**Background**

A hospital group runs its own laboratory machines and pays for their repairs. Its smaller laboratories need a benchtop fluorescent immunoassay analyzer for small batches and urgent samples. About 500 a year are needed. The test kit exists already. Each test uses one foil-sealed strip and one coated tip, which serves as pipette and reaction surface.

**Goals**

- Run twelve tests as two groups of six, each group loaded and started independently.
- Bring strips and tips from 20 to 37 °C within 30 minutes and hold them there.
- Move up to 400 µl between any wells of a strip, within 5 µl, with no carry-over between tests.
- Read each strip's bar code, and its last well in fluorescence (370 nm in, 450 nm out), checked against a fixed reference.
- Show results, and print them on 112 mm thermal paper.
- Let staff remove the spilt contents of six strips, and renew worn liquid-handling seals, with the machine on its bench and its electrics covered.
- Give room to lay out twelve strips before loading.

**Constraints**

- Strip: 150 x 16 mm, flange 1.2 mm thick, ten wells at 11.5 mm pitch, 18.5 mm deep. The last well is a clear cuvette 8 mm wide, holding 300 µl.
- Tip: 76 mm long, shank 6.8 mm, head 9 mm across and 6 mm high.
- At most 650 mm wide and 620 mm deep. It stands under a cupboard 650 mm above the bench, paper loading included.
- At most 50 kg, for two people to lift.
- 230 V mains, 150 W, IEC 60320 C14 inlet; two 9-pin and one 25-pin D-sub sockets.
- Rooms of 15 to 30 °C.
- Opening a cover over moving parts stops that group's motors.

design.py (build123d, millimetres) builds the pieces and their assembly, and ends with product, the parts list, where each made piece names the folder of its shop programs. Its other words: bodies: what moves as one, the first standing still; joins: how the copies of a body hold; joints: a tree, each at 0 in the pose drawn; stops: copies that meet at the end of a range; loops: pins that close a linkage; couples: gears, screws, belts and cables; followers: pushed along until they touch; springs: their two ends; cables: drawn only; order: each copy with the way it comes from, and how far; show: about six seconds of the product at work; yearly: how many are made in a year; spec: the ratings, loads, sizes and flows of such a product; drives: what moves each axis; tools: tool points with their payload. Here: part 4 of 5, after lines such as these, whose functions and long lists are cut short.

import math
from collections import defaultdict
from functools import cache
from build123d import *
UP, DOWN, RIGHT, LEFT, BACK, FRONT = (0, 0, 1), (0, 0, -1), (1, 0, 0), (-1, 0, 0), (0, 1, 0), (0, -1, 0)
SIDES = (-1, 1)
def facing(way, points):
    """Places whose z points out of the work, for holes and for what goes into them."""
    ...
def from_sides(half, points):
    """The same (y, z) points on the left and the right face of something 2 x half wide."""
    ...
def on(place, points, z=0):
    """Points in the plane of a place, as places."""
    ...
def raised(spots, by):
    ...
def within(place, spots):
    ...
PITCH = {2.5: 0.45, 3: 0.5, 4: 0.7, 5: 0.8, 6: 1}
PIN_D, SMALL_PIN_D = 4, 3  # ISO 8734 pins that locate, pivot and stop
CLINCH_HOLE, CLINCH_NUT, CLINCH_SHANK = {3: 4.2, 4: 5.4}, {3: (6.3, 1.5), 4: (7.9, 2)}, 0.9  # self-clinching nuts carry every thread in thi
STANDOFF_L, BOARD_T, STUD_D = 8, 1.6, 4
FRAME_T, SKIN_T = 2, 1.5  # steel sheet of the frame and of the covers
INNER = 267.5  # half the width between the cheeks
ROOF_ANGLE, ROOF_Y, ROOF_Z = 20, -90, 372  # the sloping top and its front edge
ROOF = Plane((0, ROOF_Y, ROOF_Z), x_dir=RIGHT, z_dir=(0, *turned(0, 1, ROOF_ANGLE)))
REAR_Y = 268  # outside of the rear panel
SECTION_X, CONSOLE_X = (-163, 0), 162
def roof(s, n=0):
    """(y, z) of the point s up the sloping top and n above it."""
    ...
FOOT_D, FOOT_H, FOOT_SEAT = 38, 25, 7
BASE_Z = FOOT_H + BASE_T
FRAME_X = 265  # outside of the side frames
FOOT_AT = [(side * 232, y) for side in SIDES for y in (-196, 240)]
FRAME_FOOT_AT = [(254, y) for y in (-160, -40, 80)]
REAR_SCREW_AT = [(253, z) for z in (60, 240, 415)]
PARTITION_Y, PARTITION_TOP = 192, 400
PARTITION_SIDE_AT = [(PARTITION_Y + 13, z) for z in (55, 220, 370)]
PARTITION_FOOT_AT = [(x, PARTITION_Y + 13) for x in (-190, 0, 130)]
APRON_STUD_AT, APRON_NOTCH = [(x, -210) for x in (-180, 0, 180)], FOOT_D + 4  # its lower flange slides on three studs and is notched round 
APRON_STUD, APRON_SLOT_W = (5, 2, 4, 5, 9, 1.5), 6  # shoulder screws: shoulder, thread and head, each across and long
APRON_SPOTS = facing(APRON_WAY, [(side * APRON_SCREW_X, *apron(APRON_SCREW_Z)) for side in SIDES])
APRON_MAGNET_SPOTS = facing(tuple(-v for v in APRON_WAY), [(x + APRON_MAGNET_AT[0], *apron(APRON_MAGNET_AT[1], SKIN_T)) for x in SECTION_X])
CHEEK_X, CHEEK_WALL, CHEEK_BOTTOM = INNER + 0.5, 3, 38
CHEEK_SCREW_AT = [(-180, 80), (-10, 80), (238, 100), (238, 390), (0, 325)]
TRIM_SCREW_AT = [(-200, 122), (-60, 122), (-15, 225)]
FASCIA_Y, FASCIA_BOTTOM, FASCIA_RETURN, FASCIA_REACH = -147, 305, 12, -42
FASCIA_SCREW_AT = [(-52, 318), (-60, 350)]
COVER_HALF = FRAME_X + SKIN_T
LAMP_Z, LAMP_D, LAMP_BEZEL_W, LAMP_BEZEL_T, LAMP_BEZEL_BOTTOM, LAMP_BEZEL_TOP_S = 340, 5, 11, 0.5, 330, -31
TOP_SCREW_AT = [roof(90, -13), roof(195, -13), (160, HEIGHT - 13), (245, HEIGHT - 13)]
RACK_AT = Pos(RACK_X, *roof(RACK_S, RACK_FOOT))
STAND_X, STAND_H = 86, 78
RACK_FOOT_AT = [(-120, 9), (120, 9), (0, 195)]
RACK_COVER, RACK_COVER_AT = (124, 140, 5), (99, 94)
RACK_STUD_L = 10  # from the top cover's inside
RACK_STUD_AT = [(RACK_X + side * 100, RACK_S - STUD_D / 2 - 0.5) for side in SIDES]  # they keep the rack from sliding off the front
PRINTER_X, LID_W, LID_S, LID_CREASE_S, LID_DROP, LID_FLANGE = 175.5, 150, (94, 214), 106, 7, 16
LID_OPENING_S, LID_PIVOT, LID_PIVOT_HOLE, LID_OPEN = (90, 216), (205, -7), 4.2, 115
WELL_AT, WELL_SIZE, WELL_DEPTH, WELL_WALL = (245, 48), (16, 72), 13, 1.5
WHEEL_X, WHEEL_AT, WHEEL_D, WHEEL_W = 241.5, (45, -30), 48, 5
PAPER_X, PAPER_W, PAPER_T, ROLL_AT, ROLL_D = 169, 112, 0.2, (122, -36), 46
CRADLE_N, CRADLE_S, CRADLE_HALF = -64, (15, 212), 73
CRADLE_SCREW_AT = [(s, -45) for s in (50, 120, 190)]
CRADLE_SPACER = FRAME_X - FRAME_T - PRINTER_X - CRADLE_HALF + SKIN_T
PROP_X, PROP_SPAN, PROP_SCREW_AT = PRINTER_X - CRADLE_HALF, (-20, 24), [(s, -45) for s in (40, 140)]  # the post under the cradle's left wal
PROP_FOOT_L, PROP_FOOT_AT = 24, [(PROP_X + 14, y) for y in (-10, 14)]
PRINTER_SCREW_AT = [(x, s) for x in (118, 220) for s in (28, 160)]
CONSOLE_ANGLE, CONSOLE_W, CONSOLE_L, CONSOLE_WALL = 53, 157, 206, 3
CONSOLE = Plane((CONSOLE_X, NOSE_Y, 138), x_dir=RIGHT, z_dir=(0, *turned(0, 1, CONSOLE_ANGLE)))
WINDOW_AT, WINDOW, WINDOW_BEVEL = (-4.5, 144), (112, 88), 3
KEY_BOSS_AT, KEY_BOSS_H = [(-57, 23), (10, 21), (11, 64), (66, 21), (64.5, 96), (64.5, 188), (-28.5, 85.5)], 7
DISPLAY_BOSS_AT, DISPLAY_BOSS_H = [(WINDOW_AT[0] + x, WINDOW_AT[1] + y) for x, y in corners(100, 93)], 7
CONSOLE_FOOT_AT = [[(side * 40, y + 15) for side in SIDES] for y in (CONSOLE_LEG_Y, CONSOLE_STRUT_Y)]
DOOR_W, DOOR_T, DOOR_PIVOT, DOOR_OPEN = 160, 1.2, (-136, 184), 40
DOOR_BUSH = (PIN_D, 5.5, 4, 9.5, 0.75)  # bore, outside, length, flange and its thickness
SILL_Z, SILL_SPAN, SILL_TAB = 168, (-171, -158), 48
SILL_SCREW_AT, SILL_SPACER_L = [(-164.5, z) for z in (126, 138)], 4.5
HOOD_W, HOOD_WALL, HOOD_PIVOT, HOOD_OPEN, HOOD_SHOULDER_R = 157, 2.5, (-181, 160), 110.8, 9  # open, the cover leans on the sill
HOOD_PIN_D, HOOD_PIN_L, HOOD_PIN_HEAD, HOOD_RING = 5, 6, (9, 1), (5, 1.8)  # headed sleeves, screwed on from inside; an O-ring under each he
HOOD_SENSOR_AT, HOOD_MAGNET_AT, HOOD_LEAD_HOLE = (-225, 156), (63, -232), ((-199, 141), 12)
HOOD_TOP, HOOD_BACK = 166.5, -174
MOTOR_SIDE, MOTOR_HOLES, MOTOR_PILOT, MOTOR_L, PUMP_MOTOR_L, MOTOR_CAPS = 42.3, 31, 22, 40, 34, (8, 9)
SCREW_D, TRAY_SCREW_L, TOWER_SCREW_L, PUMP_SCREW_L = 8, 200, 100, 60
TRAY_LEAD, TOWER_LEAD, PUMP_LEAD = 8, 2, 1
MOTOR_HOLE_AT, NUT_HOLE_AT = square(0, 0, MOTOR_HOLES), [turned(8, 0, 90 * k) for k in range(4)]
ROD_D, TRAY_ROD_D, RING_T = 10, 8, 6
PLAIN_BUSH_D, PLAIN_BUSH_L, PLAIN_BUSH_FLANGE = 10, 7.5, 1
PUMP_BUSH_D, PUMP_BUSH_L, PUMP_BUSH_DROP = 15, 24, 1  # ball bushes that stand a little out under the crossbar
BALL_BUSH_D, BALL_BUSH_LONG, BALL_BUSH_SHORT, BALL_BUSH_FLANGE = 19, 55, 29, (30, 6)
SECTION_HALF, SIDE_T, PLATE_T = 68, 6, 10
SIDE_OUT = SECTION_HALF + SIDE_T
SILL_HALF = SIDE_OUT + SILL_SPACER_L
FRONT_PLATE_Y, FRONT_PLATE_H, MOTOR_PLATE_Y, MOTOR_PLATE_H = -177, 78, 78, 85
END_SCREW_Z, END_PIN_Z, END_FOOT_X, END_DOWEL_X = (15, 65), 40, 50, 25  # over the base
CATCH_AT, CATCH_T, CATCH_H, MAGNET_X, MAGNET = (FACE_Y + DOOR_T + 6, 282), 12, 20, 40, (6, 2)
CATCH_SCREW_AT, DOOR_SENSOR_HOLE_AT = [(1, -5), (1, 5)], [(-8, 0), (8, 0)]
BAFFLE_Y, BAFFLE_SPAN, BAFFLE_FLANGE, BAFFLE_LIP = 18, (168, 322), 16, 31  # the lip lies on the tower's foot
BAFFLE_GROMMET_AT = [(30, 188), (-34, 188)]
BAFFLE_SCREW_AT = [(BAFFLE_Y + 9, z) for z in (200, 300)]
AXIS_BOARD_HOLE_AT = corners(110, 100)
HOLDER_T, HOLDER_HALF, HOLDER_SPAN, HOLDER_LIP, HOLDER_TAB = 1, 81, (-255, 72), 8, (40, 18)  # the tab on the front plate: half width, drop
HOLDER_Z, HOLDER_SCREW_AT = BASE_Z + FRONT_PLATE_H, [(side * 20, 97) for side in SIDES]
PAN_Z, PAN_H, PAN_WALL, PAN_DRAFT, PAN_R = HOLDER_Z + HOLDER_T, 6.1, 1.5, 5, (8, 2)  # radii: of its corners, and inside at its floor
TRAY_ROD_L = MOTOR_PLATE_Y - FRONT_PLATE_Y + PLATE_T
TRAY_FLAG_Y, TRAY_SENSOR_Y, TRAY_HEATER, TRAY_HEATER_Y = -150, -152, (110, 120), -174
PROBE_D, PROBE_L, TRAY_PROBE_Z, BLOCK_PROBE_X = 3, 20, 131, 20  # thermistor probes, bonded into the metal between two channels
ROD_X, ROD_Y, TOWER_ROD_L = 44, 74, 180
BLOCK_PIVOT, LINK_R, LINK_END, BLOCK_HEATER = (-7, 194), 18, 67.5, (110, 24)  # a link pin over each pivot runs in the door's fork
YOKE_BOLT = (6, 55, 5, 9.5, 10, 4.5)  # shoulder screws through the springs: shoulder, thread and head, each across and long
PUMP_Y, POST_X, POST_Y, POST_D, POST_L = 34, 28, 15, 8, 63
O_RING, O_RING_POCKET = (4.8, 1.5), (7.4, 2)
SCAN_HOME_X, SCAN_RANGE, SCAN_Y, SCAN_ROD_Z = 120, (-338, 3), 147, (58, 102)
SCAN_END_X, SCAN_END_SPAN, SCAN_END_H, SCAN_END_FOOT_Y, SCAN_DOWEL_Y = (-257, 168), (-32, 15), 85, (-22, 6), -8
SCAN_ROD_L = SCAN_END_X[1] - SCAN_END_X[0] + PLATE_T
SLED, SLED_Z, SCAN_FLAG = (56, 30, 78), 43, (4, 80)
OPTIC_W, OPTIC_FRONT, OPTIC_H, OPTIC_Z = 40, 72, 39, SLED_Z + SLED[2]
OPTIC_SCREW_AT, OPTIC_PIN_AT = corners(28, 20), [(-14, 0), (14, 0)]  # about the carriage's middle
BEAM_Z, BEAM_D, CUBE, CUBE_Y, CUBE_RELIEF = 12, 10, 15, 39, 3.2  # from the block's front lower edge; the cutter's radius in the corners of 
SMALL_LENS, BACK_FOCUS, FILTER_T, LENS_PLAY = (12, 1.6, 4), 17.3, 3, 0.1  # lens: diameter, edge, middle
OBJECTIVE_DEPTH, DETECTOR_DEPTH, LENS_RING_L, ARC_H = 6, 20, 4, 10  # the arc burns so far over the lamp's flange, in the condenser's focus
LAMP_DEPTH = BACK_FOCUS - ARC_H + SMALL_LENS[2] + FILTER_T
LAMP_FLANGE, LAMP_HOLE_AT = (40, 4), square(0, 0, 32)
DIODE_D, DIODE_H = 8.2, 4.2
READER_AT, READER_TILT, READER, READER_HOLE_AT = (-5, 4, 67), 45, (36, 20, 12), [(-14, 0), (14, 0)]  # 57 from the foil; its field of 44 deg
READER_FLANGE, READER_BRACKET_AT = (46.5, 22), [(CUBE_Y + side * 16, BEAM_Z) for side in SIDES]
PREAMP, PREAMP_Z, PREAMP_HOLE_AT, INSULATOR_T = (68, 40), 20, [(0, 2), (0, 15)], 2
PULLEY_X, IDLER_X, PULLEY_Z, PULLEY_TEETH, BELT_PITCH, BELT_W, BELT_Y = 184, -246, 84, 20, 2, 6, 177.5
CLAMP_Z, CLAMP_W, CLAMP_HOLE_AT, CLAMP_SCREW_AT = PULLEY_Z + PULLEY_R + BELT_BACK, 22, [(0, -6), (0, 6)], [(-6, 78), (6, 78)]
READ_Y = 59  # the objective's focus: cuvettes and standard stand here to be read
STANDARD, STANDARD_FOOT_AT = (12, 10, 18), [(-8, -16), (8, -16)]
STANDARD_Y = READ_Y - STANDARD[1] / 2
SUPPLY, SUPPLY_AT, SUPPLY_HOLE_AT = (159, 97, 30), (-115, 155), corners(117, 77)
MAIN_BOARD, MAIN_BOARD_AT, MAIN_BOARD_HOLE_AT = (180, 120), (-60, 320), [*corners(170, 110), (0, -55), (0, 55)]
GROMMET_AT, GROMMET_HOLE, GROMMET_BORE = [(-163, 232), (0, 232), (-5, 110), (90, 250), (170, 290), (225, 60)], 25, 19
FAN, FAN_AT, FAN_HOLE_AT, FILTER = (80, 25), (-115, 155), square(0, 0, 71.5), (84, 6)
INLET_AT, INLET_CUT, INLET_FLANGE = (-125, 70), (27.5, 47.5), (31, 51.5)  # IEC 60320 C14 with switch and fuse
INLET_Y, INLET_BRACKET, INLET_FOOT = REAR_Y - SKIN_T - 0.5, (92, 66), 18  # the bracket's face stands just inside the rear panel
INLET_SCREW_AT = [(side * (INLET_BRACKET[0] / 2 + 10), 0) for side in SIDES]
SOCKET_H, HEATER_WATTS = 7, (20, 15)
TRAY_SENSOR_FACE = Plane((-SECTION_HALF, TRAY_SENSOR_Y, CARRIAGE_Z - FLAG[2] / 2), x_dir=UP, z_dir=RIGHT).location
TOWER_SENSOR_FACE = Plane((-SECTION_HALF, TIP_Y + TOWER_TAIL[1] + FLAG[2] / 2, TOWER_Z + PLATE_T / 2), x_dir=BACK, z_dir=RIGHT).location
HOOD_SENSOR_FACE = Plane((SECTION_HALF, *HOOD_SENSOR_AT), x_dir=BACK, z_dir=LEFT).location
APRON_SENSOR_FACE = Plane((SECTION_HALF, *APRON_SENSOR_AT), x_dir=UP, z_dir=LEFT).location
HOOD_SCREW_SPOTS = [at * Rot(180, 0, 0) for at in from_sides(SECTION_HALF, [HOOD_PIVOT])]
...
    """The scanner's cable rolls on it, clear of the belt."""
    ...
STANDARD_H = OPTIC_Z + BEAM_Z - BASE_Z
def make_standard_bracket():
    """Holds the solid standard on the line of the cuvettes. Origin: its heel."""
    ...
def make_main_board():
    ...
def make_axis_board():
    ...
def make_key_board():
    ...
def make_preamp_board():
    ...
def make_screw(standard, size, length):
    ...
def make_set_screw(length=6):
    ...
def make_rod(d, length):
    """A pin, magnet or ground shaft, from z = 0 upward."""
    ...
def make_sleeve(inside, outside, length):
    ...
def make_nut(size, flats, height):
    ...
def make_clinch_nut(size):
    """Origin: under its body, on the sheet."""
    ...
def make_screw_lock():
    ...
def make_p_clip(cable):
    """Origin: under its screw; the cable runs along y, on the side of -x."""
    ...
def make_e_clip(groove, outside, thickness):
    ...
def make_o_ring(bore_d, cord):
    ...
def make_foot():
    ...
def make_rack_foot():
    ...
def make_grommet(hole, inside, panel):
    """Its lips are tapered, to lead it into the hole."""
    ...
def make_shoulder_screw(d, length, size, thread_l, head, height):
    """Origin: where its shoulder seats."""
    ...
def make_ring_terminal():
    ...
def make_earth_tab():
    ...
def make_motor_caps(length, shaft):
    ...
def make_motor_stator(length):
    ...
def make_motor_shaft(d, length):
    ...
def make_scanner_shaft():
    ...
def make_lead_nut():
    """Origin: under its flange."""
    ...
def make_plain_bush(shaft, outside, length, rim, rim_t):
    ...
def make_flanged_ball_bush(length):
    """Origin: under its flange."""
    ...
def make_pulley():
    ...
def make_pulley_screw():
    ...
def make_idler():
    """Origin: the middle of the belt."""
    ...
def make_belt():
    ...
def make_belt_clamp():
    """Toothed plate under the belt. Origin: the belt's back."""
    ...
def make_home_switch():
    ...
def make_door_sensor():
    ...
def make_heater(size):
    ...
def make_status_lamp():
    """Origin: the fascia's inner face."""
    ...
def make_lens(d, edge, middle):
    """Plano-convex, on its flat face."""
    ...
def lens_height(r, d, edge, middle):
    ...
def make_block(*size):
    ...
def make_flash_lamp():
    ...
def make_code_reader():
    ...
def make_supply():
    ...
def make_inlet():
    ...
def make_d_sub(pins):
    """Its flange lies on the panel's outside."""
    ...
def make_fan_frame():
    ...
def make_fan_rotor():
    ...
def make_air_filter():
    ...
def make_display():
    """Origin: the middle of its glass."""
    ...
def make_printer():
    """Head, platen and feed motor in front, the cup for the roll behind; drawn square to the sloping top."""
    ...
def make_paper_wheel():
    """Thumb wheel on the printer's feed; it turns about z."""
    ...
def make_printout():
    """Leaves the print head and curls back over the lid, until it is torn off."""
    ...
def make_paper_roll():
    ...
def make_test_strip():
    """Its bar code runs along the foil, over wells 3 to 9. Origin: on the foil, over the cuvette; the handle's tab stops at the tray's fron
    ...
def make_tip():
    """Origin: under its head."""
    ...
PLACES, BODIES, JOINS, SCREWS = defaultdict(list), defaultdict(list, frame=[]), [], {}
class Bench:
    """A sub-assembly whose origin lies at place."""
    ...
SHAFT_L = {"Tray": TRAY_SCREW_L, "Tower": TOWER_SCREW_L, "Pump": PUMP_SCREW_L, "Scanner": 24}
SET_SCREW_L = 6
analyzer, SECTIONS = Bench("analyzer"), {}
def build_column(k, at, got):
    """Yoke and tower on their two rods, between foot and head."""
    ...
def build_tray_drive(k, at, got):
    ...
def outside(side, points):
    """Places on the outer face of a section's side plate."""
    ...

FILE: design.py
def build_side(k, at, side, got):
    """A side plate with its dowels and the door's stop pin, pressed in from the lead-ins until they are flush outside."""
    wall = Bench(f"{'right' if side > 0 else 'left'} side {k}", at)
    plate = wall.put("Side plate", [Plane.YZ.offset(SECTION_HALF if side > 0 else -SIDE_OUT).location])
    got["door stop"] = wall.put("Pin 4x12", raised(outside(side, SIDE_PIN_AT), -12), RIGHT, 16, (plate, "press"))[-1]
    got.setdefault("side plates", []).append(plate)
    if side > 0:
        wall.clip(3, SIDE_CLIP_FACE)
        wall.put("Cover sensor", [HOOD_SENSOR_FACE], travel=10)
        wall.screw("ISO7045", 3, 10, on(HOOD_SENSOR_FACE, DOOR_SENSOR_HOLE_AT, 5))
        wall.put("Apron sensor", [APRON_SENSOR_FACE], travel=10)
        wall.screw("ISO7045", 3, 10, on(APRON_SENSOR_FACE, DOOR_SENSOR_HOLE_AT, 5))
    else:
        wall.home_switch(TRAY_SENSOR_FACE)
        wall.home_switch(TOWER_SENSOR_FACE)
    return wall


def build_catch(k, at, got):
    catch = Bench(f"catch {k}", at * Pos(0, *CATCH_AT))
    got["catch"] = bar = catch.put("Catch bar")
    got["magnets"] = catch.put("Magnet", raised(MAGNET_SPOTS, -MAGNET[1]), travel=10, join=(bar, "glue"))
    catch.put("Door sensor", [DOOR_SENSOR_FACE], travel=10)
    catch.screw("ISO7045", 3, 10, on(DOOR_SENSOR_FACE, DOOR_SENSOR_HOLE_AT, 5))
    return catch


def build_baffle(k, at):
    baffle = Bench(f"baffle {k}", at)
    sheet = baffle.put("Light baffle", [Pos(0, BAFFLE_Y, 0)])
    baffle.clinch_nuts(3, from_sides(SECTION_HALF, BAFFLE_SCREW_AT), sheet, SKIN_T)
    baffle.clinch_nuts(4, BAFFLE_CLIP_FACES.values(), sheet, SKIN_T)
    baffle.put("Baffle grommet", [rearward(spot, BAFFLE_Y) for spot in BAFFLE_GROMMET_AT], travel=10, join=(sheet, "snap"))
    baffle.board("Axis board", SECTION_BOARD_FACE, AXIS_BOARD_HOLE_AT, sheet)
    for cable, face in BAFFLE_CLIP_FACES.items():
        baffle.clip(cable, face, 6)
    return baffle


def build_door(k, at, got):
    door = Bench(f"tip door {k}", at * Pos(0, *DOOR_PIVOT), f"tip door {k}")
    got["door"] = door.put("Tip door")
    got["fork"] = door.put("Door fork", way=BACK, travel=20, join=(got["door"], "weld"))  # four spot welds, before the coat
    door.put("Door bush", FORK_BUSH_SPOTS, travel=6, join=(got["fork"], "press"))
    return door


def build_section(k, x):
    """Each group goes on to the left plate and is screwed to it before the next one comes."""
    at, got = Pos(x, 0, 0), SECTIONS.setdefault(k, {"x": x})
    section = Bench(f"section {k}", at)
    section.take(build_side(k, at, -1, got), LEFT, 20)
    groups = [(build_tray_drive(k, at, got), 4, 14, DRIVE_SCREW_AT), (build_column(k, at, got), 4, 14, COLUMN_SCREW_AT), (build_catch(k, at, got), 4, 14, BAR_SCREW_AT), (build_baffle(k, at), 3, 10, BAFFLE_SCREW_AT)]
    for group, size, length, points in groups:
        section.take(group, RIGHT, 150)
        section.screw("ISO7380", size, length, outside(-1, points))
    section.take(build_side(k, at, 1, got), RIGHT, 20)
    for _, size, length, points in groups:
        section.screw("ISO7380", size, length, outside(1, points))
    got["pan holder"] = section.put("Pan holder", way=FRONT, travel=345)
    section.screw("ISO7380", 3, 6, facing(FRONT, [(a, FRONT_PLATE_Y - PLATE_T / 2 - HOLDER_T, z) for a, z in HOLDER_SCREW_AT]))
    section.take(build_door(k, at, got), [(0, 0, -6), (0, -70, 0)])
    for side, plate in zip(SIDES, got["side plates"]):
        section.pins(outside(side, [DOOR_PIVOT]), 0, plate)
    sill = Bench(f"sill {k}", at)
    got["sill"] = sill.put("Sill", [Pos(0, 0, SILL_Z)])
    sill.put("Sill spacer", from_sides(SIDE_OUT, SILL_SCREW_AT), travel=10, join=(got["sill"], "press"))
    section.take(sill, UP, 60)
    section.screw("ISO7380", 3, 10, from_sides(SILL_HALF, SILL_SCREW_AT))
    return section


def build_tray_cover(k, got):
    """The cover with both pivots and their rings. It lifts out as one when the two screws under the open cover are undone."""
    hood = Bench(f"tray cover {k}", Pos(got["x"], 0, 0))
    got["hood"] = hood.put("Tray cover", [Pos(0, *HOOD_PIVOT)], body=hood.name)
    hood.put("Magnet", facing(DOWN, [(*HOOD_MAGNET_AT, HOOD_TOP - HOOD_WALL)]), travel=10, join=(got["hood"], "glue"), body=hood.name)
    for side in SIDES:
        pivot, spots = Bench(f"cover pivot {k} {side}", hood.place), outside(side, [HOOD_PIVOT])
        pivot.put("Cover pivot", spots)
        got["brake"] = pivot.put("Cover ring", raised(spots, (HOOD_W / 2 - SIDE_OUT + HOOD_PIN_L) / 2), (-side, 0, 0), 15)
        hood.take(pivot, (side, 0, 0), 15)
    return hood


def build_optics():
    head = Bench("fluorometer", Pos(SCAN_HOME_X, OPTIC_FRONT, OPTIC_Z), "scanner")
    block, inward = head.put("Optical block"), Rot(180, 0, 0)
    head.put("Beam splitter", [Pos(0, CUBE_Y, BEAM_Z - CUBE / 2)], RIGHT, 40, (block, "glue"))
    head.put("Monitor diode", raised([MONITOR_FACE], -DIODE_H), travel=10, join=(block, "glue"))
    head.put("Excitation filter", raised([LAMP_FACE], -LAMP_DEPTH), travel=20)
    head.put("Emission filter", raised([DETECTOR_FACE], -DETECTOR_DEPTH), travel=25)
    flats = [(OBJECTIVE_FACE, OBJECTIVE_DEPTH - lens_height(BEAM_D / 2, *SMALL_LENS), FRONT), (DETECTOR_FACE, DETECTOR_DEPTH - FILTER_T - SMALL_LENS[2], BACK), (LAMP_FACE, BACK_FOCUS - ARC_H, UP)]
    for face, depth, way in flats:
        head.put("Small lens", [face * Pos(0, 0, -depth) * inward], way, 25)
        head.put("Lens ring", raised([face], -depth), way, 25, (block, "glue"))
    head.put("Flash lamp", [LAMP_FACE], travel=10)
    head.screw("ISO4762", 3, 10, on(LAMP_FACE, LAMP_HOLE_AT, LAMP_FLANGE[1]))
    detector = Bench("detector", head.place, head.body)
    preamp = detector.put("Preamp board", [PREAMP_FACE])
    detector.put("Photodiode", raised([DETECTOR_FACE], INSULATOR_T - DIODE_H), FRONT, 10, (preamp, "solder"))
    detector.put("Preamp insulator", [INSULATOR_FACE], FRONT, 10)
    head.take(detector, BACK, 15)
    head.screw("ISO7045", 3, 10, on(PREAMP_FACE, PREAMP_HOLE_AT, BOARD_T))
    head.clip(3, OPTIC_CLIP_FACE)
    bracket = Bench("reader bracket", head.place, head.body)
    bracket.clinch_nuts(3, on(READER_FACE, READER_HOLE_AT), bracket.put("Reader bracket"), SKIN_T)
    bracket.put("Code reader", [READER_FACE], travel=20)
    bracket.screw("ISO7045", 3, 16, on(READER_FACE, READER_HOLE_AT, READER[2]))
    head.take(bracket, RIGHT, 60)
    head.screw("ISO7045", 3, 8, on(CUBE_FACE, READER_BRACKET_AT, SKIN_T))
    return head


def build_scanner():
    scanner, (left, right) = Bench("scanner"), [Pos(x, SCAN_Y, BASE_Z) for x in SCAN_END_X]
    along = lambda x, heights: facing(RIGHT, [(x, SCAN_Y, z) for z in heights])
    set_screws = raised(SCAN_SET_SPOTS, ROD_D / 2 + SET_SCREW_L - SCAN_END_SPAN[1])
    scanner.put("Scanner end", [left])
    rods = scanner.put("Scanner rod", along(SCAN_END_X[0] - PLATE_T / 2, SCAN_ROD_Z), travel=20)
    scanner.put("Set screw", within(left, set_screws), travel=20)
    ring = lambda x: scanner.put("Stop ring", along(x, SCAN_ROD_Z[1:]), RIGHT, SCAN_ROD_L, (rods[1], "press"))
    SCANNER["left ring"] = ring(SCAN_END_X[0] + PLATE_T / 2)
    sled = Bench("scanner carriage", Pos(SCAN_HOME_X, SCAN_Y, SLED_Z), "scanner")
    SCANNER["carriage"] = block = sled.put("Scanner carriage")
    sled.put("Scanner bush", raised(SLED_BUSH_SPOTS, -(SLED[0] + BALL_BUSH_LONG) / 2), travel=60, join=(block, "glue"))  # retaining compound
    sled.pins(on(Plane.XY, OPTIC_PIN_AT, SLED[2]), 6, block)
    sled.flag(SCAN_FLAG_FACE)
    sled.put("Belt bracket", [Pos(0, BELT_Y - SCAN_Y, CLAMP_Z - SLED_Z)], BACK, 20)
    sled.screw("ISO7045", 3, 8, raised(SLED_CLAMP_SPOTS, SKIN_T))
    scanner.take(sled, RIGHT, 100)
    SCANNER["right ring"] = ring(SCAN_END_X[1] - PLATE_T / 2 - 2 * RING_T)
    ring(SCAN_END_X[1] - PLATE_T / 2 - RING_T)
    end = Bench("scanner home", right)
    end.put("Scanner end")
    end.home_switch(SCAN_SENSOR_FACE)
    scanner.take(end, RIGHT, 30)
    scanner.put("Set screw", within(right, set_screws), travel=20)
    return scanner


def build_partition():
    wall = Bench("partition")
    sheet, back = wall.put("Partition", [Pos(0, PARTITION_Y, 0)]), PARTITION_Y + FRAME_T
    wall.clinch_nuts(4, from_sides(FRAME_X - FRAME_T, PARTITION_SIDE_AT), sheet, FRAME_T)
    wall.clinch_nuts(4, on(INLET_SEAT, INLET_SCREW_AT), sheet, FRAME_T)
    for face in EARTH_FACES:
        wall.earth(face, sheet, FRAME_T, "Earth terminal", (180, 0))
    wall.put("Grommet", [rearward(at, PARTITION_Y) for at in GROMMET_AT], travel=10, join=(sheet, "snap"))
    wall.put("Power supply", [SUPPLY_FACE], travel=20)
    wall.screw("ISO7045", 3, 4, [at * Rot(180, 0, 0) for at in on(SUPPLY_FACE, SUPPLY_HOLE_AT, -FRAME_T)])
    inlet = Bench("mains inlet")
    bracket = inlet.put("Inlet bracket", [INLET_SEAT])
    inlet.put("Mains inlet", [rearward(INLET_AT, INLET_Y) * Rot(0, 0, 180)], travel=40, join=(bracket, "snap"))
    wall.take(inlet, BACK, 40)
    wall.screw("ISO7380", 4, 6, on(INLET_SEAT, INLET_SCREW_AT, SKIN_T))
    wall.board("Main board", MAIN_BOARD_FACE, MAIN_BOARD_HOLE_AT, sheet)
    wall.board("Axis board", SCAN_BOARD_FACE, AXIS_BOARD_HOLE_AT, sheet)
    SCANNER["motor"] = wall.motor("Scanner", "scanner pulley", SCAN_MOTOR_FACE, FRAME_T, 6)
    hub = SCAN_MOTOR_FACE * Pos(0, 0, back - BELT_Y - 11.5)
    wall.step([wall.enter("Pulley", hub, "scanner pulley"), wall.enter("Pulley set screw", hub * facing(RIGHT, [(2, 0, 3.5)])[0], "scanner pulley")], FRONT, 25)
    idler = facing(FRONT, [(IDLER_X, BELT_Y, PULLEY_Z)])[0]
    wall.put("Idler spacer", raised([idler], BELT_Y - PARTITION_Y), travel=15)
    wall.step([wall.enter("Idler", idler, "scanner idler"), wall.enter("Idler race", idler * Pos(0, 0, -4.5))], FRONT, 15)
    wall.screw("ISO4762", 5, 30, raised([idler], 4.5))
    wall.put("Washer M5", [rearward((IDLER_X, PULLEY_Z), back)], travel=15)
    wall.put("Lock nut M5", [rearward((IDLER_X, PULLEY_Z), back + 1)], travel=15)
    return wall


def build_shelf():
    shelf = Bench("cable shelf")
    sheet = shelf.put("Cable shelf")
    shelf.clinch_nuts(3, SHELF_SPOTS, sheet, SKIN_T)
    shelf.clinch_nuts(4, [SHELF_CLIP_FACE], sheet, SKIN_T)
    shelf.clip(3, SHELF_CLIP_FACE, 6)
    return shelf


def build_frame(hand, side):
    frame = Bench(f"{hand.lower()} frame")
    sheet = frame.put(f"{hand} frame", [Pos(side * FRAME_X, 0, 0)])
    outside = facing((side, 0, 0), [(side * FRAME_X, y, z) for y, z in COVER_SCREW_AT])
    frame.clinch_nuts(4, outside + facing(BACK, [(side * x, REAR_Y - SKIN_T, z) for x, z in REAR_SCREW_AT]), sheet, FRAME_T)
    frame.clinch_nuts(3, raised([APRON_SPOTS[side > 0]], -SKIN_T), sheet, FRAME_T)
    return frame


def build_leg(piece, foot):
    leg = Bench(piece.lower(), Pos(CONSOLE_X, 0, 0))
    leg.clinch_nuts(4, facing(DOWN, [(x, y, BASE_Z) for x, y in foot]), leg.put(piece), FRAME_T)
    return leg


def build_console():
    panel, face = Bench("console"), CONSOLE.location
    behind = lambda points, n: [at * Rot(180, 0, 0) for at in on(face, points, n)]
    shell, inward, mat_n = panel.put("Console", [face]), tuple(-CONSOLE.z_dir), -CONSOLE_WALL - KEY_BOSS_H
    panel.put("Overlay", [face], travel=10, join=(shell, "glue"))
    panel.put("Display", on(face, [WINDOW_AT], -CONSOLE_WALL), inward, 120)
    panel.screw("TAPPING", 2.9, 9.5, behind(DISPLAY_BOSS_AT, -CONSOLE_WALL - DISPLAY_BOSS_H - BOARD_T))
    panel.put("Keymat", raised([face], mat_n), inward, 120)
    panel.put("Key board", raised([face], mat_n - BOARD_T), inward, 120)
    panel.screw("TAPPING", 2.9, 9.5, behind(KEY_BOSS_AT, mat_n - BOARD_T))
    panel.take(build_leg("Console plate", CONSOLE_FOOT_AT[0]), inward, 120)
    panel.screw("TAPPING", 4.2, 13, within(Pos(CONSOLE_X, 0, 0), CONSOLE_POST_SPOTS[:2]))
    panel.take(build_leg("Console strut", CONSOLE_FOOT_AT[1]), BACK, 60)
    panel.screw("TAPPING", 4.2, 13, within(Pos(CONSOLE_X, 0, 0), raised(CONSOLE_POST_SPOTS[2:], FRAME_T)))
    return panel


def build_printer():
    printer, middle = Bench("printer", ROOF.location), Pos(PRINTER_X, 0, 0)
    pivots = within(middle, from_sides(CRADLE_HALF, [LID_PIVOT]))
    cradle = printer.put("Printer cradle", [middle])
    printer.clinch_nuts(3, pivots + within(middle, CRADLE_PROP_SPOTS), cradle, SKIN_T)
    printer.put("Cradle spacer", within(middle, raised(CRADLE_SPACER_SPOTS, -SKIN_T)), LEFT, 20, (cradle, "press"))
    post = Bench("printer post")
    post.clinch_nuts(4, facing(DOWN, [(x, y, BASE_Z) for x, y in PROP_FOOT_AT]), post.put("Printer post", [Pos(PROP_X - FRAME_T, 0, 0)]), FRAME_T)
    printer.take(post, LEFT, 40)
    printer.screw("ISO7380", 3, 5, within(middle, raised(CRADLE_PROP_SPOTS, FRAME_T)))
    printer.step([printer.enter("Printer", Location()), printer.enter("Paper wheel", facing(RIGHT, [(WHEEL_X, *WHEEL_AT)])[0], "paper feed")], ROOF.z_dir, 70)
    printer.screw("ISO7045", 3, 6, facing(DOWN, [(x, s, CRADLE_N) for x, s in PRINTER_SCREW_AT]))
    printer.put("Paper roll", [Pos(PAPER_X, 0, 0)], travel=70, join=("Printer-1", "rests"))
    printer.put("Printer lid", [middle], travel=30, body="printer lid")
    printer.put("Lid pivot", raised(pivots, CLINCH_SHANK - SKIN_T), travel=15)  # the shoulder seats on the nut
    return printer


def build_rear_panel():
    rear = Bench("rear panel")
    sheet, inside = rear.put("Rear panel", [Pos(0, REAR_Y, 0)]), REAR_Y - SKIN_T
    for pins, at in PORTS:
        rear.put(f"Socket {pins} pins", [at], travel=15)
    rear.put("Nut M3", [at * Pos(0, 0, -SKIN_T) * Rot(180, 0, 90) for at in PORT_SCREW_SPOTS], travel=12)
    rear.put("Screw lock", [at * Pos(0, 0, 1) * Rot(0, 0, 90) for at in PORT_SCREW_SPOTS], travel=12)
    rear.earth(REAR_EARTH_FACE, sheet, SKIN_T, "Earth tab")
    fan = rearward(FAN_AT, inside - FAN[1])
    rear.step([rear.enter("Fan frame", fan), rear.enter("Fan rotor", fan, "fan")], FRONT, 20)
    rear.put("Air filter", [rearward(FAN_AT, REAR_Y)], travel=10)
    for x, y in FAN_HOLE_AT:  # the nuts slide into the fan's open corners
        rear.put("Nut M4", [fan * Pos(x, y, FAN[1] - 4) * Rot(180, 0, 0)], UP if y > 0 else DOWN, 15)
    rear.screw("ISO7380", 4, 14, on(rearward(FAN_AT, REAR_Y), FAN_HOLE_AT, FILTER[1] - 3))
    return rear


SCANNER = {}

base = analyzer.put("Base plate", [Pos(0, 0, FOOT_H)])
under = lambda points, z=FOOT_H: facing(DOWN, [(x, y, z) for x, y in points])
analyzer.put("Foot", on(Plane.XY, FOOT_AT, FOOT_H), DOWN, 10)
analyzer.screw("ISO4762", 6, 14, under(FOOT_AT, FOOT_H - FOOT_SEAT))
analyzer.put("Apron stud", under(APRON_STUD_AT), travel=12)
for letter, section_x in zip("AB", SECTION_X):
    feet = [(section_x, y) for y in (FRONT_PLATE_Y, MOTOR_PLATE_Y)]
    analyzer.pins(on(Plane.XY, [(x + END_DOWEL_X, y) for x, y in feet], BASE_Z), 6, base)
    analyzer.take(build_section(letter, section_x), UP, 380)
    analyzer.screw("ISO4762", 5, 12, under([(x + side * END_FOOT_X, y) for x, y in feet for side in SIDES]))
analyzer.put("Standard bracket", [Pos(SCAN_HOME_X, STANDARD_Y, BASE_Z)])
analyzer.screw("ISO7380", 4, 8, on(Pos(SCAN_HOME_X, STANDARD_Y, BASE_Z), STANDARD_FOOT_AT, FRAME_T))
analyzer.put("Solid standard", [Pos(SCAN_HOME_X, READ_Y, BASE_Z + STANDARD_H - STANDARD[2] / 2)], BACK, 20, ("Standard bracket-1", "glue"))
analyzer.pins(on(Plane.XY, [(x, SCAN_Y + SCAN_DOWEL_Y) for x in SCAN_END_X], BASE_Z), 6, base)
analyzer.take(build_scanner(), [(0, 0, 7), (0, 150, 0)])
analyzer.screw("ISO4762", 5, 12, under([(x, SCAN_Y + y) for x in SCAN_END_X for y in SCAN_END_FOOT_Y]))
analyzer.take(build_partition(), [(0, 0, 1.5), (0, 110, 0)])
analyzer.screw("ISO7380", 4, 8, on(Plane.XY, PARTITION_FOOT_AT, BASE_Z + FRAME_T))
analyzer.steps.append({"put": [analyzer.enter("Belt", Plane.XZ.location * Pos(IDLER_X, PULLEY_Z, -BELT_Y - BELT_W / 2))], "in_place": "wound"})
clamp_at = Pos(SCAN_HOME_X, BELT_Y, CLAMP_Z)
analyzer.put("Belt clamp", [clamp_at], LEFT, 40, body="scanner")
analyzer.screw("ISO7045", 3, 6, on(clamp_at, CLAMP_HOLE_AT, SKIN_T), "scanner")
analyzer.take(build_shelf(), [(0, -3, 0), (0, 0, 320)])
analyzer.screw("ISO7045", 3, 6, raised(SHELF_SPOTS, FRAME_T))
analyzer.take(build_optics(), UP, 300)
analyzer.screw("ISO4762", 4, 45, on(Pos(SCAN_HOME_X, SCAN_Y, OPTIC_Z), OPTIC_SCREW_AT, OPTIC_H), "scanner")
analyzer.take(build_console(), FRONT, 200)
analyzer.screw("ISO7380", 4, 10, under([(CONSOLE_X + x, y) for foot in CONSOLE_FOOT_AT for x, y in foot]))
for side, hand in zip(SIDES, ("Left", "Right")):
    analyzer.take(build_frame(hand, side), (side, 0, 0), 40)
    analyzer.screw("ISO7380", 4, 8, on(Plane.XY, [(side * x, y) for x, y in FRAME_FOOT_AT], BASE_Z + FRAME_T))
analyzer.screw("ISO7380", 4, 6, from_sides(FRAME_X, PARTITION_SIDE_AT))
analyzer.take(build_printer(), [(-3, 0, 0), (0, 0, 450)])
analyzer.screw("ISO7380", 4, 10, under(PROP_FOOT_AT))
analyzer.screw("ISO7380", 3, 8, on(Plane.YZ.offset(FRAME_X), [roof(*at) for at in CRADLE_SCREW_AT]))
for side, hand in zip(SIDES, ("Left", "Right")):
    analyzer.put(f"{hand} trim", [Plane.YZ.offset(side * INNER).location], (side, 0, 0), 40)
analyzer.screw("ISO7380", 4, 8, from_sides(INNER, TRIM_SCREW_AT))
fascia = Bench("fascia")
brow = fascia.put("Fascia")
fascia.put("Lamp bezel", [Pos(x, FASCIA_Y, LAMP_Z) for x in SECTION_X], FRONT, 20, (brow, "glue"))
fascia.put("Status lamp", facing(FRONT, [(x, FASCIA_Y + SKIN_T, LAMP_Z) for x in SECTION_X]), BACK, 10, (brow, "glue"))
analyzer.take(fascia, UP, 160)
analyzer.screw("ISO7380", 4, 6, from_sides(COVER_HALF, FASCIA_SCREW_AT))
analyzer.take(build_rear_panel(), BACK, 50)  # its earth lead, fan and ports are plugged in through the open top
analyzer.screw("ISO7380", 4, 6, facing(BACK, [(side * x, REAR_Y, z) for x, z in REAR_SCREW_AT for side in SIDES]))
top = Bench("top")
roof_sheet = top.put("Top cover")
top.earth(TOP_EARTH_FACE, roof_sheet, SKIN_T, "Earth tab")
top.put("Rack stud", on(ROOF, RACK_STUD_AT, -SKIN_T), tuple(-ROOF.z_dir), 16, (roof_sheet, "press"))
top.put("Wheel well", on(ROOF, [WELL_AT], -SKIN_T), tuple(-ROOF.z_dir), 30, (roof_sheet, "glue"))
analyzer.take(top, UP, 120)  # its earth lead is pushed on while it is held up
analyzer.screw("ISO7380", 4, 6, from_sides(COVER_HALF, TOP_SCREW_AT))
for side, hand in zip(SIDES, ("Left", "Right")):
    analyzer.put(f"{hand} cheek", [Plane.YZ.offset(side * CHEEK_X).location], (side, 0, 0), 30)
analyzer.screw("ISO7380", 4, 8, from_sides(CHEEK_X, CHEEK_SCREW_AT))
for letter, got in SECTIONS.items():  # what is washed or renewed in use goes into the closed machine
    analyzer.take(build_tray_cover(letter, got), UP, 160)
    for side, at in zip(SIDES, within(Pos(got["x"], 0, 0), HOOD_SCREW_SPOTS)):
        analyzer.screw("ISO7380", 3, 12, [at])
        analyzer.onward((-20 * side, -20, 0), (0, -52, 0), (0, 0, -38), (0, -60, 0))  # over the tray; with the cover open, straight in
    analyzer.put("Drip pan", [Pos(got["x"], 0, PAN_Z)], FRONT, 350, (got["pan holder"], "rests"))
skirt = Bench("apron")
skirt.put("Magnet", APRON_MAGNET_SPOTS, travel=10, join=(skirt.put("Apron"), "glue"))
analyzer.take(skirt, FRONT, 90)
analyzer.screw("ISO7380", 3, 6, APRON_SPOTS)
analyzer.put("Printout", on(ROOF, [(PAPER_X, 0)]), travel=40, body="printout")
rack = Bench("rack", RACK_AT)
rack_feet = rack.put("Rack foot", on(Rot(ROOF_ANGLE, 0, 0), RACK_FOOT_AT), DOWN, 10, (rack.put("Rack"), "glue"))
JOINS += [[foot, "Top cover-1", "rests"] for foot in rack_feet]
analyzer.take(rack, UP, 100)
analyzer.put("Rack cover", [RACK_AT * Pos(*RACK_COVER_AT, STAND_H)], travel=20, join=("Rack-1", "rests"))


def placed(piece, shape=None):
    shape = shape or make_screw(*SCREWS[piece])
    return [at * shape for at in PLACES[piece]]


if __name__ == "__main__":
    assembly = Compound(children=[
        *placed("Base plate", make_base_plate()),  # Base plate
        *placed("Left frame", make_left_frame()),  # Left frame
        *placed("Right frame", make_right_frame()),  # Right frame
        *placed("Partition", make_partition()),  # Partition
        *placed("Inlet bracket", make_inlet_bracket()),  # Inlet bracket
        *placed("Rear panel", make_rear_panel()),  # Rear panel
        *placed("Apron", make_apron()),  # Apron
        *placed("Fascia", make_fascia()),  # Fascia
        *placed("Lamp bezel", make_lamp_bezel()),  # Lamp bezel
        *placed("Top cover", make_top_cover()),  # Top cover
        *placed("Left cheek", make_left_cheek()),  # Left cheek
        *placed("Right cheek", make_right_cheek()),  # Right cheek
        *placed("Left trim", make_left_trim()),  # Left trim
        *placed("Right trim", make_right_trim()),  # Right trim
        *placed("Tip door", make_tip_door()),  # Tip door
        *placed("Door fork", make_door_fork()),  # Door fork
        *placed("Sill", make_sill()),  # Sill
        *placed("Tray cover", make_tray_cover()),  # Tray cover
        *placed("Cover pivot", make_cover_pivot()),  # Cover pivot
        *placed("Rack", make_rack()),  # Rack
        *placed("Rack cover", make_rack_cover()),  # Rack cover
        *placed("Console", make_console()),  # Console
        *placed("Overlay", make_overlay()),  # Overlay
        *placed("Keymat", make_keymat()),  # Keymat
        *placed("Console plate", make_console_plate()),  # Console plate
        *placed("Console strut", make_console_strut()),  # Console strut
        *placed("Printer cradle", make_printer_cradle()),  # Printer cradle
        *placed("Printer post", make_printer_post()),  # Printer post
        *placed("Printer lid", make_printer_lid()),  # Printer lid
        *placed("Wheel well", make_wheel_well()),  # Wheel well
        *placed("Side plate", make_side_plate()),  # Side plate
        *placed("Front plate", make_front_plate()),  # Front plate
        *placed("Motor plate", make_motor_plate()),  # Motor plate
        *placed("Tower foot", make_tower_foot()),  # Tower foot
        *placed("Tower head", make_tower_head()),  # Tower head
        *placed("Catch bar", make_catch_bar()),  # Catch bar
        *placed("Light baffle", make_light_baffle()),  # Light baffle
        *placed("Drip pan", make_drip_pan()),  # Drip pan
        *placed("Pan holder", make_pan_holder()),  # Pan holder
        *placed("Flag", make_flag()),  # Flag
        *placed("Tray stop", make_tray_stop()),  # Tray stop
        *placed("Stop ring", make_stop_ring()),  # Stop ring
        *placed("Tray carriage", make_tray_carriage()),  # Tray carriage
        *placed("Tray saddle", make_tray_saddle()),  # Tray saddle
        *placed("Tray", make_tray()),  # Tray
        *placed("Strip spring", make_strip_spring()),  # Strip spring
        *placed("Tower plate", make_tower_plate()),  # Tower plate
        *placed("Yoke plate", make_yoke_plate()),  # Yoke plate
        *placed("Yoke arm", make_yoke_arm()),  # Yoke arm
        *placed("Tip block", make_tip_block()),  # Tip block
        *placed("Pump body", make_pump_body()),  # Pump body
        *placed("Crossbar", make_crossbar()),  # Crossbar
        *placed("Piston", make_piston()),  # Piston
        *placed("Guide post", make_guide_post()),  # Guide post
        *placed("Tip seal", make_tip_seal()),  # Tip seal
        *placed("Pusher", make_pusher()),  # Pusher
        *placed("Yoke spring", make_yoke_spring()),  # Yoke spring
        *placed("Scanner end", make_scanner_end()),  # Scanner end
        *placed("Scanner carriage", make_scanner_carriage()),  # Scanner carriage
        *placed("Optical block", make_optical_block()),  # Optical block
        *placed("Preamp insulator", make_preamp_insulator()),  # Preamp insulator
        *placed("Lens ring", make_lens_ring()),  # Lens ring
        *placed("Reader bracket", make_reader_bracket()),  # Reader bracket
        *placed("Belt bracket", make_belt_bracket()),  # Belt bracket
        *placed("Cable shelf", make_cable_shelf()),  # Cable shelf
        *placed("Standard bracket", make_standard_bracket()),  # Standard bracket
        *placed("Main board", make_main_board()),  # Main board
        *placed("Axis board", make_axis_board()),  # Axis board
        *placed("Key board", make_key_board()),  # Key board
        *placed("Preamp board", make_preamp_board()),  # Preamp board
        *placed("Foot", make_foot()),  # Foot
        *placed("Rack foot", make_rack_foot()),  # Rack foot
        *placed("Rack stud", make_rod(STUD_D, RACK_STUD_L)),  # Rack stud
        *placed("Grommet", make_grommet(GROMMET_HOLE, GROMMET_BORE, FRAME_T)),  # Grommet
        *placed("Baffle grommet", make_grommet(20, 15, SKIN_T)),  # Baffle grommet
        *placed("Tray motor", make_motor_caps(MOTOR_L, SCREW_D)),  # Tray motor
        *placed("Tray stator", make_motor_stator(MOTOR_L)),  # Tray stator
        *placed("Tray rotor", make_motor_shaft(SCREW_D, TRAY_SCREW_L)),  # Tray rotor
        *placed("Tower motor", make_motor_caps(MOTOR_L, SCREW_D)),  # Tower motor
        *placed("Tower stator", make_motor_stator(MOTOR_L)),  # Tower stator
        *placed("Tower rotor", make_motor_shaft(SCREW_D, TOWER_SCREW_L)),  # Tower rotor
        *placed("Pump motor", make_motor_caps(PUMP_MOTOR_L, SCREW_D)),  # Pump motor
        *placed("Pump stator", make_motor_stator(PUMP_MOTOR_L)),  # Pump stator
        *placed("Pump rotor", make_motor_shaft(SCREW_D, PUMP_SCREW_L)),  # Pump rotor
        *placed("Scanner motor", make_motor_caps(MOTOR_L, 5)),  # Scanner motor
        *placed("Scanner stator", make_motor_stator(MOTOR_L)),  # Scanner stator
        *placed("Scanner rotor", make_scanner_shaft()),  # Scanner rotor
        *placed("Tray nut", make_lead_nut()),  # Tray nut
        *placed("Tower nut", make_lead_nut()),  # Tower nut
        *placed("Pump nut", make_lead_nut()),  # Pump nut
        *placed("Tray rod", make_rod(TRAY_ROD_D, TRAY_ROD_L)),  # Tray rod
        *placed("Tower rod", make_rod(ROD_D, TOWER_ROD_L)),  # Tower rod
        *placed("Scanner rod", make_rod(ROD_D, SCAN_ROD_L)),  # Scanner rod
        *placed("Plain bush", make_plain_bush(TRAY_ROD_D, PLAIN_BUSH_D, PLAIN_BUSH_L, 15, PLAIN_BUSH_FLANGE)),  # Plain bush
        *placed("Door bush", make_plain_bush(*DOOR_BUSH)),  # Door bush
        *placed("Pump bush", make_sleeve(POST_D + 0.03, PUMP_BUSH_D, PUMP_BUSH_L)),  # Pump bush
        *placed("Tower bush", make_flanged_ball_bush(BALL_BUSH_LONG)),  # Tower bush
        *placed("Yoke bush", make_flanged_ball_bush(BALL_BUSH_SHORT)),  # Yoke bush
        *placed("Scanner bush", make_sleeve(ROD_D + 0.03, BALL_BUSH_D, BALL_BUSH_LONG)),  # Scanner bush
        *placed("Pulley", make_pulley()),  # Pulley
        *placed("Pulley set screw", make_pulley_screw()),  # Pulley set screw
        *placed("Idler", make_idler()),  # Idler
        *placed("Idler race", make_sleeve(5, 8, 9)),  # Idler race
        *placed("Idler spacer", make_sleeve(5.3, 8, 10)),  # Idler spacer
        *placed("Belt", make_belt()),  # Belt
        *placed("Belt clamp", make_belt_clamp()),  # Belt clamp
        *placed("O-ring", make_o_ring(*O_RING)),  # O-ring
        *placed("Cover ring", make_o_ring(*HOOD_RING)),  # Cover ring
        *placed("Piston clip", make_e_clip(*PISTON_CLIP)),  # Piston clip
        *placed("Post clip", make_e_clip(*POST_CLIP)),  # Post clip
        *placed("Magnet", make_rod(*MAGNET)),  # Magnet
        *placed("Home switch", make_home_switch()),  # Home switch
        *placed("Door sensor", make_door_sensor()),  # Door sensor
        *placed("Cover sensor", make_door_sensor()),  # Cover sensor
        *placed("Apron sensor", make_door_sensor()),  # Apron sensor
        *placed("Probe", make_rod(PROBE_D, PROBE_L)),  # Probe
        *placed("Tray heater", make_heater(TRAY_HEATER)),  # Tray heater
        *placed("Block heater", make_heater(BLOCK_HEATER)),  # Block heater
        *placed("Status lamp", make_status_lamp()),  # Status lamp
        *placed("Flash lamp", make_flash_lamp()),  # Flash lamp
        *placed("Excitation filter", make_rod(SMALL_LENS[0], FILTER_T)),  # Excitation filter
        *placed("Beam splitter", make_block(CUBE, CUBE, CUBE)),  # Beam splitter
        *placed("Small lens", make_lens(*SMALL_LENS)),  # Small lens
        *placed("Emission filter", make_rod(SMALL_LENS[0], FILTER_T)),  # Emission filter
        *placed("Photodiode", make_rod(DIODE_D, DIODE_H)),  # Photodiode
        *placed("Monitor diode", make_rod(DIODE_D, DIODE_H)),  # Monitor diode
        *placed("Code reader", make_code_reader()),  # Code reader
        *placed("Solid standard", make_block(*STANDARD)),  # Solid standard
        *placed("Power supply", make_supply()),  # Power supply
        *placed("Mains inlet", make_inlet()),  # Mains inlet
        *placed("Socket 9 pins", make_d_sub(9)),  # Socket 9 pins
        *placed("Socket 25 pins", make_d_sub(25)),  # Socket 25 pins
        *placed("Fan frame", make_fan_frame()),  # Fan frame
        *placed("Fan rotor", make_fan_rotor()),  # Fan rotor
        *placed("Air filter", make_air_filter()),  # Air filter
        *placed("Display", make_display()),  # Display
        *placed("Printer", make_printer()),  # Printer
        *placed("Paper wheel", make_paper_wheel()),  # Paper wheel
        *placed("Paper roll", make_paper_roll()),  # Paper roll
        *placed("Printout", make_printout()),  # Printout
        *placed("Test strip", make_test_strip()),  # Test strip
        *placed("Tip", make_tip()),  # Tip
        *placed("Earth stud", make_rod(STUD_D, 12)),  # Earth stud
        *placed("Earth terminal", make_ring_terminal()),  # Earth terminal
        *placed("Earth tab", make_earth_tab()),  # Earth tab
        *placed("Standoff", make_sleeve(3, CLINCH_HOLE[3], STANDOFF_L)),  # Standoff
        *placed("Sill spacer", make_sleeve(3.1, CLINCH_HOLE[3], SILL_SPACER_L)),  # Sill spacer
        *placed("Cradle spacer", make_sleeve(3, CLINCH_HOLE[3], CRADLE_SPACER)),  # Cradle spacer
        *placed("Lid pivot", make_shoulder_screw(4, 6, 3, 7, 7, 3)),  # Lid pivot
        *placed("Yoke bolt", make_shoulder_screw(*YOKE_BOLT)),  # Yoke bolt
        *placed("Pin 4x12", make_rod(PIN_D, 12)),  # Pin 4x12
        *placed("Pin 4x16", make_rod(PIN_D, 16)),  # Pin 4x16
        *placed("Pin 3x8", make_rod(SMALL_PIN_D, 8)),  # Pin 3x8
        *placed("Pin 3x12", make_rod(SMALL_PIN_D, 12)),  # Pin 3x12
        *placed("Apron stud", make_shoulder_screw(*APRON_STUD)),  # Apron stud
        *placed("Cable clip 3", make_p_clip(3)),  # Cable clip 3
        *placed("Cable clip 7", make_p_clip(7)),  # Cable clip 7
        *placed("Screw lock", make_screw_lock()),  # Screw lock
        *placed("Clinch nut M3", make_clinch_nut(3)),  # Clinch nut M3
        *placed("Clinch nut M4", make_clinch_nut(4)),  # Clinch nut M4
        *placed("Nut M3", make_nut(3, 5.5, 2.4)),  # Nut M3
        *placed("Lock washer M4", make_sleeve(4.1, 7.6, 0.9)),  # Lock washer M4
        *placed("Set screw", make_set_screw()),  # Set screw
        *placed("Nut M4", make_nut(4, 7, 3.2)),  # Nut M4
        *placed("Lock nut M5", make_nut(5, 8, 6)),  # Lock nut M5
        *placed("Washer M5", make_sleeve(5.3, 10, 1)),  # Washer M5
        *placed("Cap screw M3x6"),  # Cap screw M3x6
        *placed("Cap screw M3x10"),  # Cap screw M3x10
        *placed("Cap screw M4x10"),  # Cap screw M4x10
        *placed("Cap screw M4x45"),  # Cap screw M4x45
        *placed("Cap screw M5x12"),  # Cap screw M5x12
        *placed("Cap screw M5x30"),  # Cap screw M5x30
        *placed("Cap screw M6x14"),  # Cap screw M6x14
        *placed("Pan screw M2.5x4"),  # Pan screw M2.5x4
        *placed("Pan screw M3x4"),  # Pan screw M3x4
        *placed("Pan screw M3x6"),  # Pan screw M3x6
        *placed("Pan screw M3x8"),  # Pan screw M3x8
        *placed("Pan screw M3x10"),  # Pan screw M3x10
        *placed("Pan screw M3x16"),  # Pan screw M3x16
        *placed("Button screw M3x5"),  # Button screw M3x5
        *placed("Button screw M3x6"),  # Button screw M3x6
        *placed("Button screw M3x8"),  # Button screw M3x8
        *placed("Button screw M3x10"),  # Button screw M3x10
        *placed("Button screw M3x12"),  # Button screw M3x12
        *placed("Button screw M4x6"),  # Button screw M4x6
        *placed("Button screw M4x8"),  # Button screw M4x8
        *placed("Button screw M4x10"),  # Button screw M4x10
        *placed("Button screw M4x14"),  # Button screw M4x14
        *placed("Tapping screw 2.9x9.5"),  # Tapping screw 2.9x9.5
        *placed("Tapping screw 4.2x13"),  # Tapping screw 4.2x13
    ])

CREAM, GREY, IVORY = "#cfcbbb", "#83827d", "#dedbb8"
CREAM_PAINT, CREAM_PLASTIC, ANODISED = f"{CREAM} paint", f"{CREAM} plastic", "anodised aluminium"
ALUMINIUM, STEEL, GALVANISED, STAINLESS, HOUSING = "aluminium 6061-T6", "steel DC01", "galvanised steel DX51D", "stainless steel 304", "ABS V0"


def made(name, material, finish, **more):
    return name, {"folder": name.lower().replace(" ", "_"), "material": material, "finish": finish, **more}


def unit(name, material, finish, grams, **more):
    return {"bought": name, "material": material, "finish": finish, "grams": grams, **more}


def thread(size, start, end, male=False, pitch=None):
    return {"male": male, "d": size, "pitch": pitch or PITCH[size], "from": list(start), "to": list(end)}


def stepper(axis, name, stator_grams, rotor_grams, lead=None):
    holes = [thread(3, (x, y, 0), (x, y, -4.5)) for x, y in MOTOR_HOLE_AT]
    pieces = {f"{axis} motor": unit(name, "die-cast aluminium", "aluminium", 54, threads=holes), f"{axis} stator": unit(name, "laminated steel", "black paint", stator_grams),
              f"{axis} rotor": unit(name, "stainless steel 303", "stainless steel", rotor_grams)}
    if lead:
        pitch = min(lead, 2)
        pieces[f"{axis} rotor"]["threads"] = [thread(SCREW_D, (0, 0, 3), (0, 0, SHAFT_L[axis]), True, pitch)]
        pieces[f"{axis} nut"] = unit(f"flanged brass nut Tr8 x {lead}", "brass", "brass", 14, threads=[thread(SCREW_D, (0, 0, -10), (0, 0, 5), pitch=pitch)])
    return pieces


MADE = dict([
    made("Base plate", ALUMINIUM, "aluminium"),
    made("Left frame", GALVANISED, "zinc steel"),
    made("Right frame", GALVANISED, "zinc steel"),
    made("Partition", GALVANISED, "zinc steel"),
    made("Rear panel", STEEL, CREAM_PAINT),
    made("Apron", STEEL, CREAM_PAINT),
    made("Fascia", STEEL, f"{GREY} paint"),
    made("Lamp bezel", "aluminium 5052-H32", "black paint"),
    made("Top cover", STEEL, CREAM_PAINT),
    made("Left cheek", HOUSING, CREAM_PLASTIC),
    made("Right cheek", HOUSING, CREAM_PLASTIC),
    made("Left trim", HOUSING, f"{GREY} plastic"),
    made("Right trim", HOUSING, f"{GREY} plastic"),
    made("Tip door", STEEL, CREAM_PAINT),
    made("Sill", STEEL, CREAM_PAINT),
    made("Tray cover", "PC", "#55565e plastic"),
    made("Rack", "ABS", f"{IVORY} plastic"),
    made("Rack cover", "ABS", f"{IVORY} plastic"),
    made("Console", HOUSING, "#b9b5a4 plastic"),
    made("Overlay", "PET", "#e6e4dc plastic"),
    made("Keymat", "silicone", "#8d928f plastic"),
    made("Console plate", GALVANISED, "zinc steel"),
    made("Console strut", GALVANISED, "zinc steel"),
    made("Printer cradle", GALVANISED, "zinc steel"),
    made("Printer lid", STEEL, CREAM_PAINT),
    made("Wheel well", "ABS", f"{IVORY} plastic"),
    made("Side plate", ALUMINIUM, "aluminium"),
    made("Front plate", ALUMINIUM, ANODISED),
    made("Motor plate", ALUMINIUM, ANODISED),
    made("Tower foot", ALUMINIUM, ANODISED),
    made("Tower head", ALUMINIUM, ANODISED),
    made("Catch bar", ALUMINIUM, ANODISED),
    made("Light baffle", STEEL, "black paint"),
    made("Drip pan", "ABS", "black plastic"),
    made("Flag", STAINLESS, "stainless steel"),
    made("Tray stop", "rubber NBR", "black rubber"),
    made("Stop ring", "rubber NBR", "black rubber"),
    made("Tray carriage", ALUMINIUM, ANODISED),
    made("Tray", "aluminium 6063-T6", "dark grey anodised aluminium"),
    made("Strip spring", "stainless spring steel 301", "stainless steel", flexible=True),
    made("Tower plate", ALUMINIUM, ANODISED),
    made("Yoke plate", ALUMINIUM, ANODISED),
    made("Yoke arm", STAINLESS, "stainless steel"),
    made("Tip block", ALUMINIUM, "dark grey anodised aluminium"),
    made("Pump body", "acetal (POM)", "white plastic"),
    made("Crossbar", ALUMINIUM, ANODISED),
    made("Piston", "stainless steel 303", "polished stainless steel"),
    made("Guide post", "bearing steel 100Cr6", "ground steel"),
    made("Tip seal", "silicone", "#c8503c rubber"),
    made("Yoke spring", "stainless steel 304", "stainless steel"),
    made("Scanner end", ALUMINIUM, ANODISED),
    made("Scanner carriage", ALUMINIUM, ANODISED),
    made("Optical block", ALUMINIUM, "black anodised aluminium"),
    made("Lens ring", ALUMINIUM, "black anodised aluminium"),
    made("Reader bracket", GALVANISED, "zinc steel"),
    made("Belt bracket", GALVANISED, "zinc steel"),
    made("Cable shelf", GALVANISED, "zinc steel"),
    made("Standard bracket", GALVANISED, "zinc steel"),
    made("Main board", "FR4", "green plastic"),
    made("Axis board", "FR4", "green plastic"),
    made("Key board", "FR4", "green plastic"),
    made("Preamp board", "FR4", "green plastic"),
    made("Door fork", STEEL, CREAM_PAINT),
    made("Pan holder", STAINLESS, "stainless steel"),
    made("Tray saddle", STAINLESS, "stainless steel"),
    made("Printer post", GALVANISED, "zinc steel"),
    made("Inlet bracket", GALVANISED, "zinc steel"),
    made("Pusher", "stainless steel 303", "stainless steel"),
    made("Cover pivot", "stainless steel 303", "stainless steel"),
    made("Preamp insulator", "acetal (POM)", "black plastic"),
])
PULLEY, IDLER = "toothed pulley GT2 with set screw, 20 teeth, 6 wide, bore 5", "idler pulley GT2, 20 teeth, on two ball bearings, bore 5"
FAN_UNIT = "axial fan with brushless motor, 80 x 25, 24 V 2.4 W, 64 m3/h"
PRINTER_UNIT = "thermal printer mechanism for 112 mm paper, 24 V, with head thermistor, paper-out and head-up switches, feed stepper motor, thumb wheel and roll cup"
BOUGHT = {
    **stepper("Tray", "lead screw stepper motor 17 x 40, Tr8 x 8, 200 long", 220, 67, TRAY_LEAD),
    **stepper("Tower", "lead screw stepper motor 17 x 40, Tr8 x 2, 100 long", 220, 35, TOWER_LEAD),
    **stepper("Pump", "lead screw stepper motor 17 x 34, Tr8 x 1, 60 long", 165, 22, PUMP_LEAD),
    **stepper("Scanner", "NEMA stepper motor 17, 42 x 40, D shaft 5, 0.42 N m", 222, 4),
    "Tray rod": unit(f"hardened ground shaft 8 h6 x {TRAY_ROD_L}", "hardened shaft steel", "ground steel", 104),
    "Tower rod": unit(f"hardened ground shaft 10 h6 x {TOWER_ROD_L}", "hardened shaft steel", "ground steel", 111),
    "Scanner rod": unit(f"hardened ground shaft 10 h6 x {SCAN_ROD_L}", "hardened shaft steel", "ground steel", 268),
    "Plain bush": unit("flanged plain bush 8 x 10 x 7.5, flange 15, plastic", "filled pa6 with solid lubricant", "dark grey plastic", 0.45),
    "Door bush": unit("flanged plain bush 4 x 5.5 x 4, flange 9.5, plastic", "filled pa6 with solid lubricant", "dark grey plastic", 0.1),
    "Pump bush": unit("linear ball bush 8 x 15 x 24, standard, 274 N", "bearing steel", "ground steel", 16),
    "Tower bush": unit("linear ball bush 10 x 19 x 55, long, square flange 30, 588 N", "bearing steel", "ground steel", 84),
    "Yoke bush": unit("linear ball bush 10 x 19 x 29, square flange 30, 372 N", "bearing steel", "ground steel", 52),
    "Scanner bush": unit("linear ball bush 10 x 19 x 55, long, 588 N", "bearing steel", "ground steel", 60),
    "Pulley": unit(PULLEY, "aluminium 6061", "aluminium", 6, threads=[thread(3, (2.5, 0, 3.5), (8, 0, 3.5))]),
    "Pulley set screw": unit(PULLEY, "steel 45H", "black steel", 0.2, threads=[thread(3, (0, 0, 0), (0, 0, 5), True)]),
    "Idler": unit(IDLER, "aluminium 6061", "aluminium", 3),
    "Idler race": unit(IDLER, "bearing steel", "ground steel", 2),
    "Idler spacer": unit("spacer sleeve 5.3 x 8 x 10", "steel", "zinc steel", 2.2),
    "Belt": unit("timing belt round-tooth 2 mm, 6 wide, endless, 900 long, 450 teeth", "rubber", "black rubber", 7, flexible=True),
    "Belt clamp": unit("toothed clamp plate for 2 mm belt, 6 wide", "aluminium 6061", "aluminium", 5, threads=[thread(3, (x, y, -0.7), (x, y, -5.6)) for x, y in CLAMP_HOLE_AT]),
    "O-ring": {"bought": "ORING 4.8x1.5", "material": "rubber FKM"},
    "Cover ring": {"bought": "ORING 5x1.8", "material": "rubber EPDM"},
    "Piston clip": {"bought": "DIN6799 2.3"},
    "Post clip": {"bought": "DIN6799 6"},
    "Magnet": {"bought": "MAGNET 6x2"},
    "Home switch": unit("slotted optical switch 5 V, 3.1 gap, with leads", "pc", "black plastic", 2),
    "Door sensor": unit("flat inductive proximity sensor 24 V, NPN, normally open, range 1.5 mm, with lead", "pbt", "black plastic", 6),
    "Cover sensor": unit("flat reed switch, normally open, with lead, and a second lead for a switch in series", "pbt", "black plastic", 4),
    "Apron sensor": unit("flat reed switch, normally open, with lead", "pbt", "black plastic", 4),
    "Probe": unit(f"NTC thermistor probe 10k, 0.2 K, stainless sleeve {PROBE_D} x {PROBE_L}, with leads", "stainless steel 304", "stainless steel", 1),
    "Tray heater": unit(f"self-adhesive heater mat 110 x 120, 24 V {HEATER_WATTS[0]} W, with thermal fuse", "silicone", "#b5482f rubber", 29),
    "Block heater": unit(f"self-adhesive heater mat 110 x 24, 24 V {HEATER_WATTS[1]} W, with thermal fuse", "silicone", "#b5482f rubber", 9),
    "Status lamp": unit("panel LED 5 mm, green, 24 V, with resistor and leads", "pc", "#7fe01e plastic", 1),
    "Flash lamp": unit("xenon flash lamp module 2 W, 24 V, with trigger and supply", "aluminium", "aluminium", 95),
    "Excitation filter": unit("band-pass filter 370 nm, 12 x 3", "glass", "#3b2a66 plastic", 0.8),
    "Beam splitter": unit("dichroic beam splitter cube 15, edge at 410 nm", "glass", "clear", 8),
    "Small lens": unit("plano-convex lens 12, f 20, fused silica", "glass", "clear", 0.7),
    "Emission filter": unit("band-pass filter 450 nm, 12 x 3", "glass", "#2a56b0 plastic", 0.8),
    "Photodiode": unit("silicon photodiode, TO-5", "nickel-plated steel", "nickel", 1),
    "Monitor diode": unit("ultraviolet photodiode, TO-5, with leads", "nickel-plated steel", "nickel", 1),
    "Code reader": unit("bar code scan engine 5 V, serial", "pc", "black plastic", 14),
    "Solid standard": unit("solid fluorescence standard, doped glass 12 x 10 x 18", "glass", "#9fc7e8 plastic", 6),
    "Power supply": unit("enclosed power supply 24 V 150 W, 6.5 A, 159 x 97 x 30, at least 85% efficient", "aluminium", "aluminium", 480, threads=[thread(3, (x, y, 0), (x, y, 3)) for x, y in SUPPLY_HOLE_AT]),

    "Mains inlet": unit("IEC appliance inlet with switch and fuse, C14, 10 A, snap-in, 1.5 mm", "pa6", "black plastic", 29),
    "Socket 9 pins": unit("D-sub panel socket, 9 pins", "tinned steel", "zinc steel", 7),
    "Socket 25 pins": unit("D-sub panel socket, 25 pins", "tinned steel", "zinc steel", 13),
    "Fan frame": unit(FAN_UNIT, "pbt, glass-filled", "black plastic", 43.5),
    "Fan rotor": unit(FAN_UNIT, "pbt, glass-filled", "dark grey plastic", 30),
    "Air filter": unit("filter cassette for 80 mm fan", "pa6", "black plastic", 15),
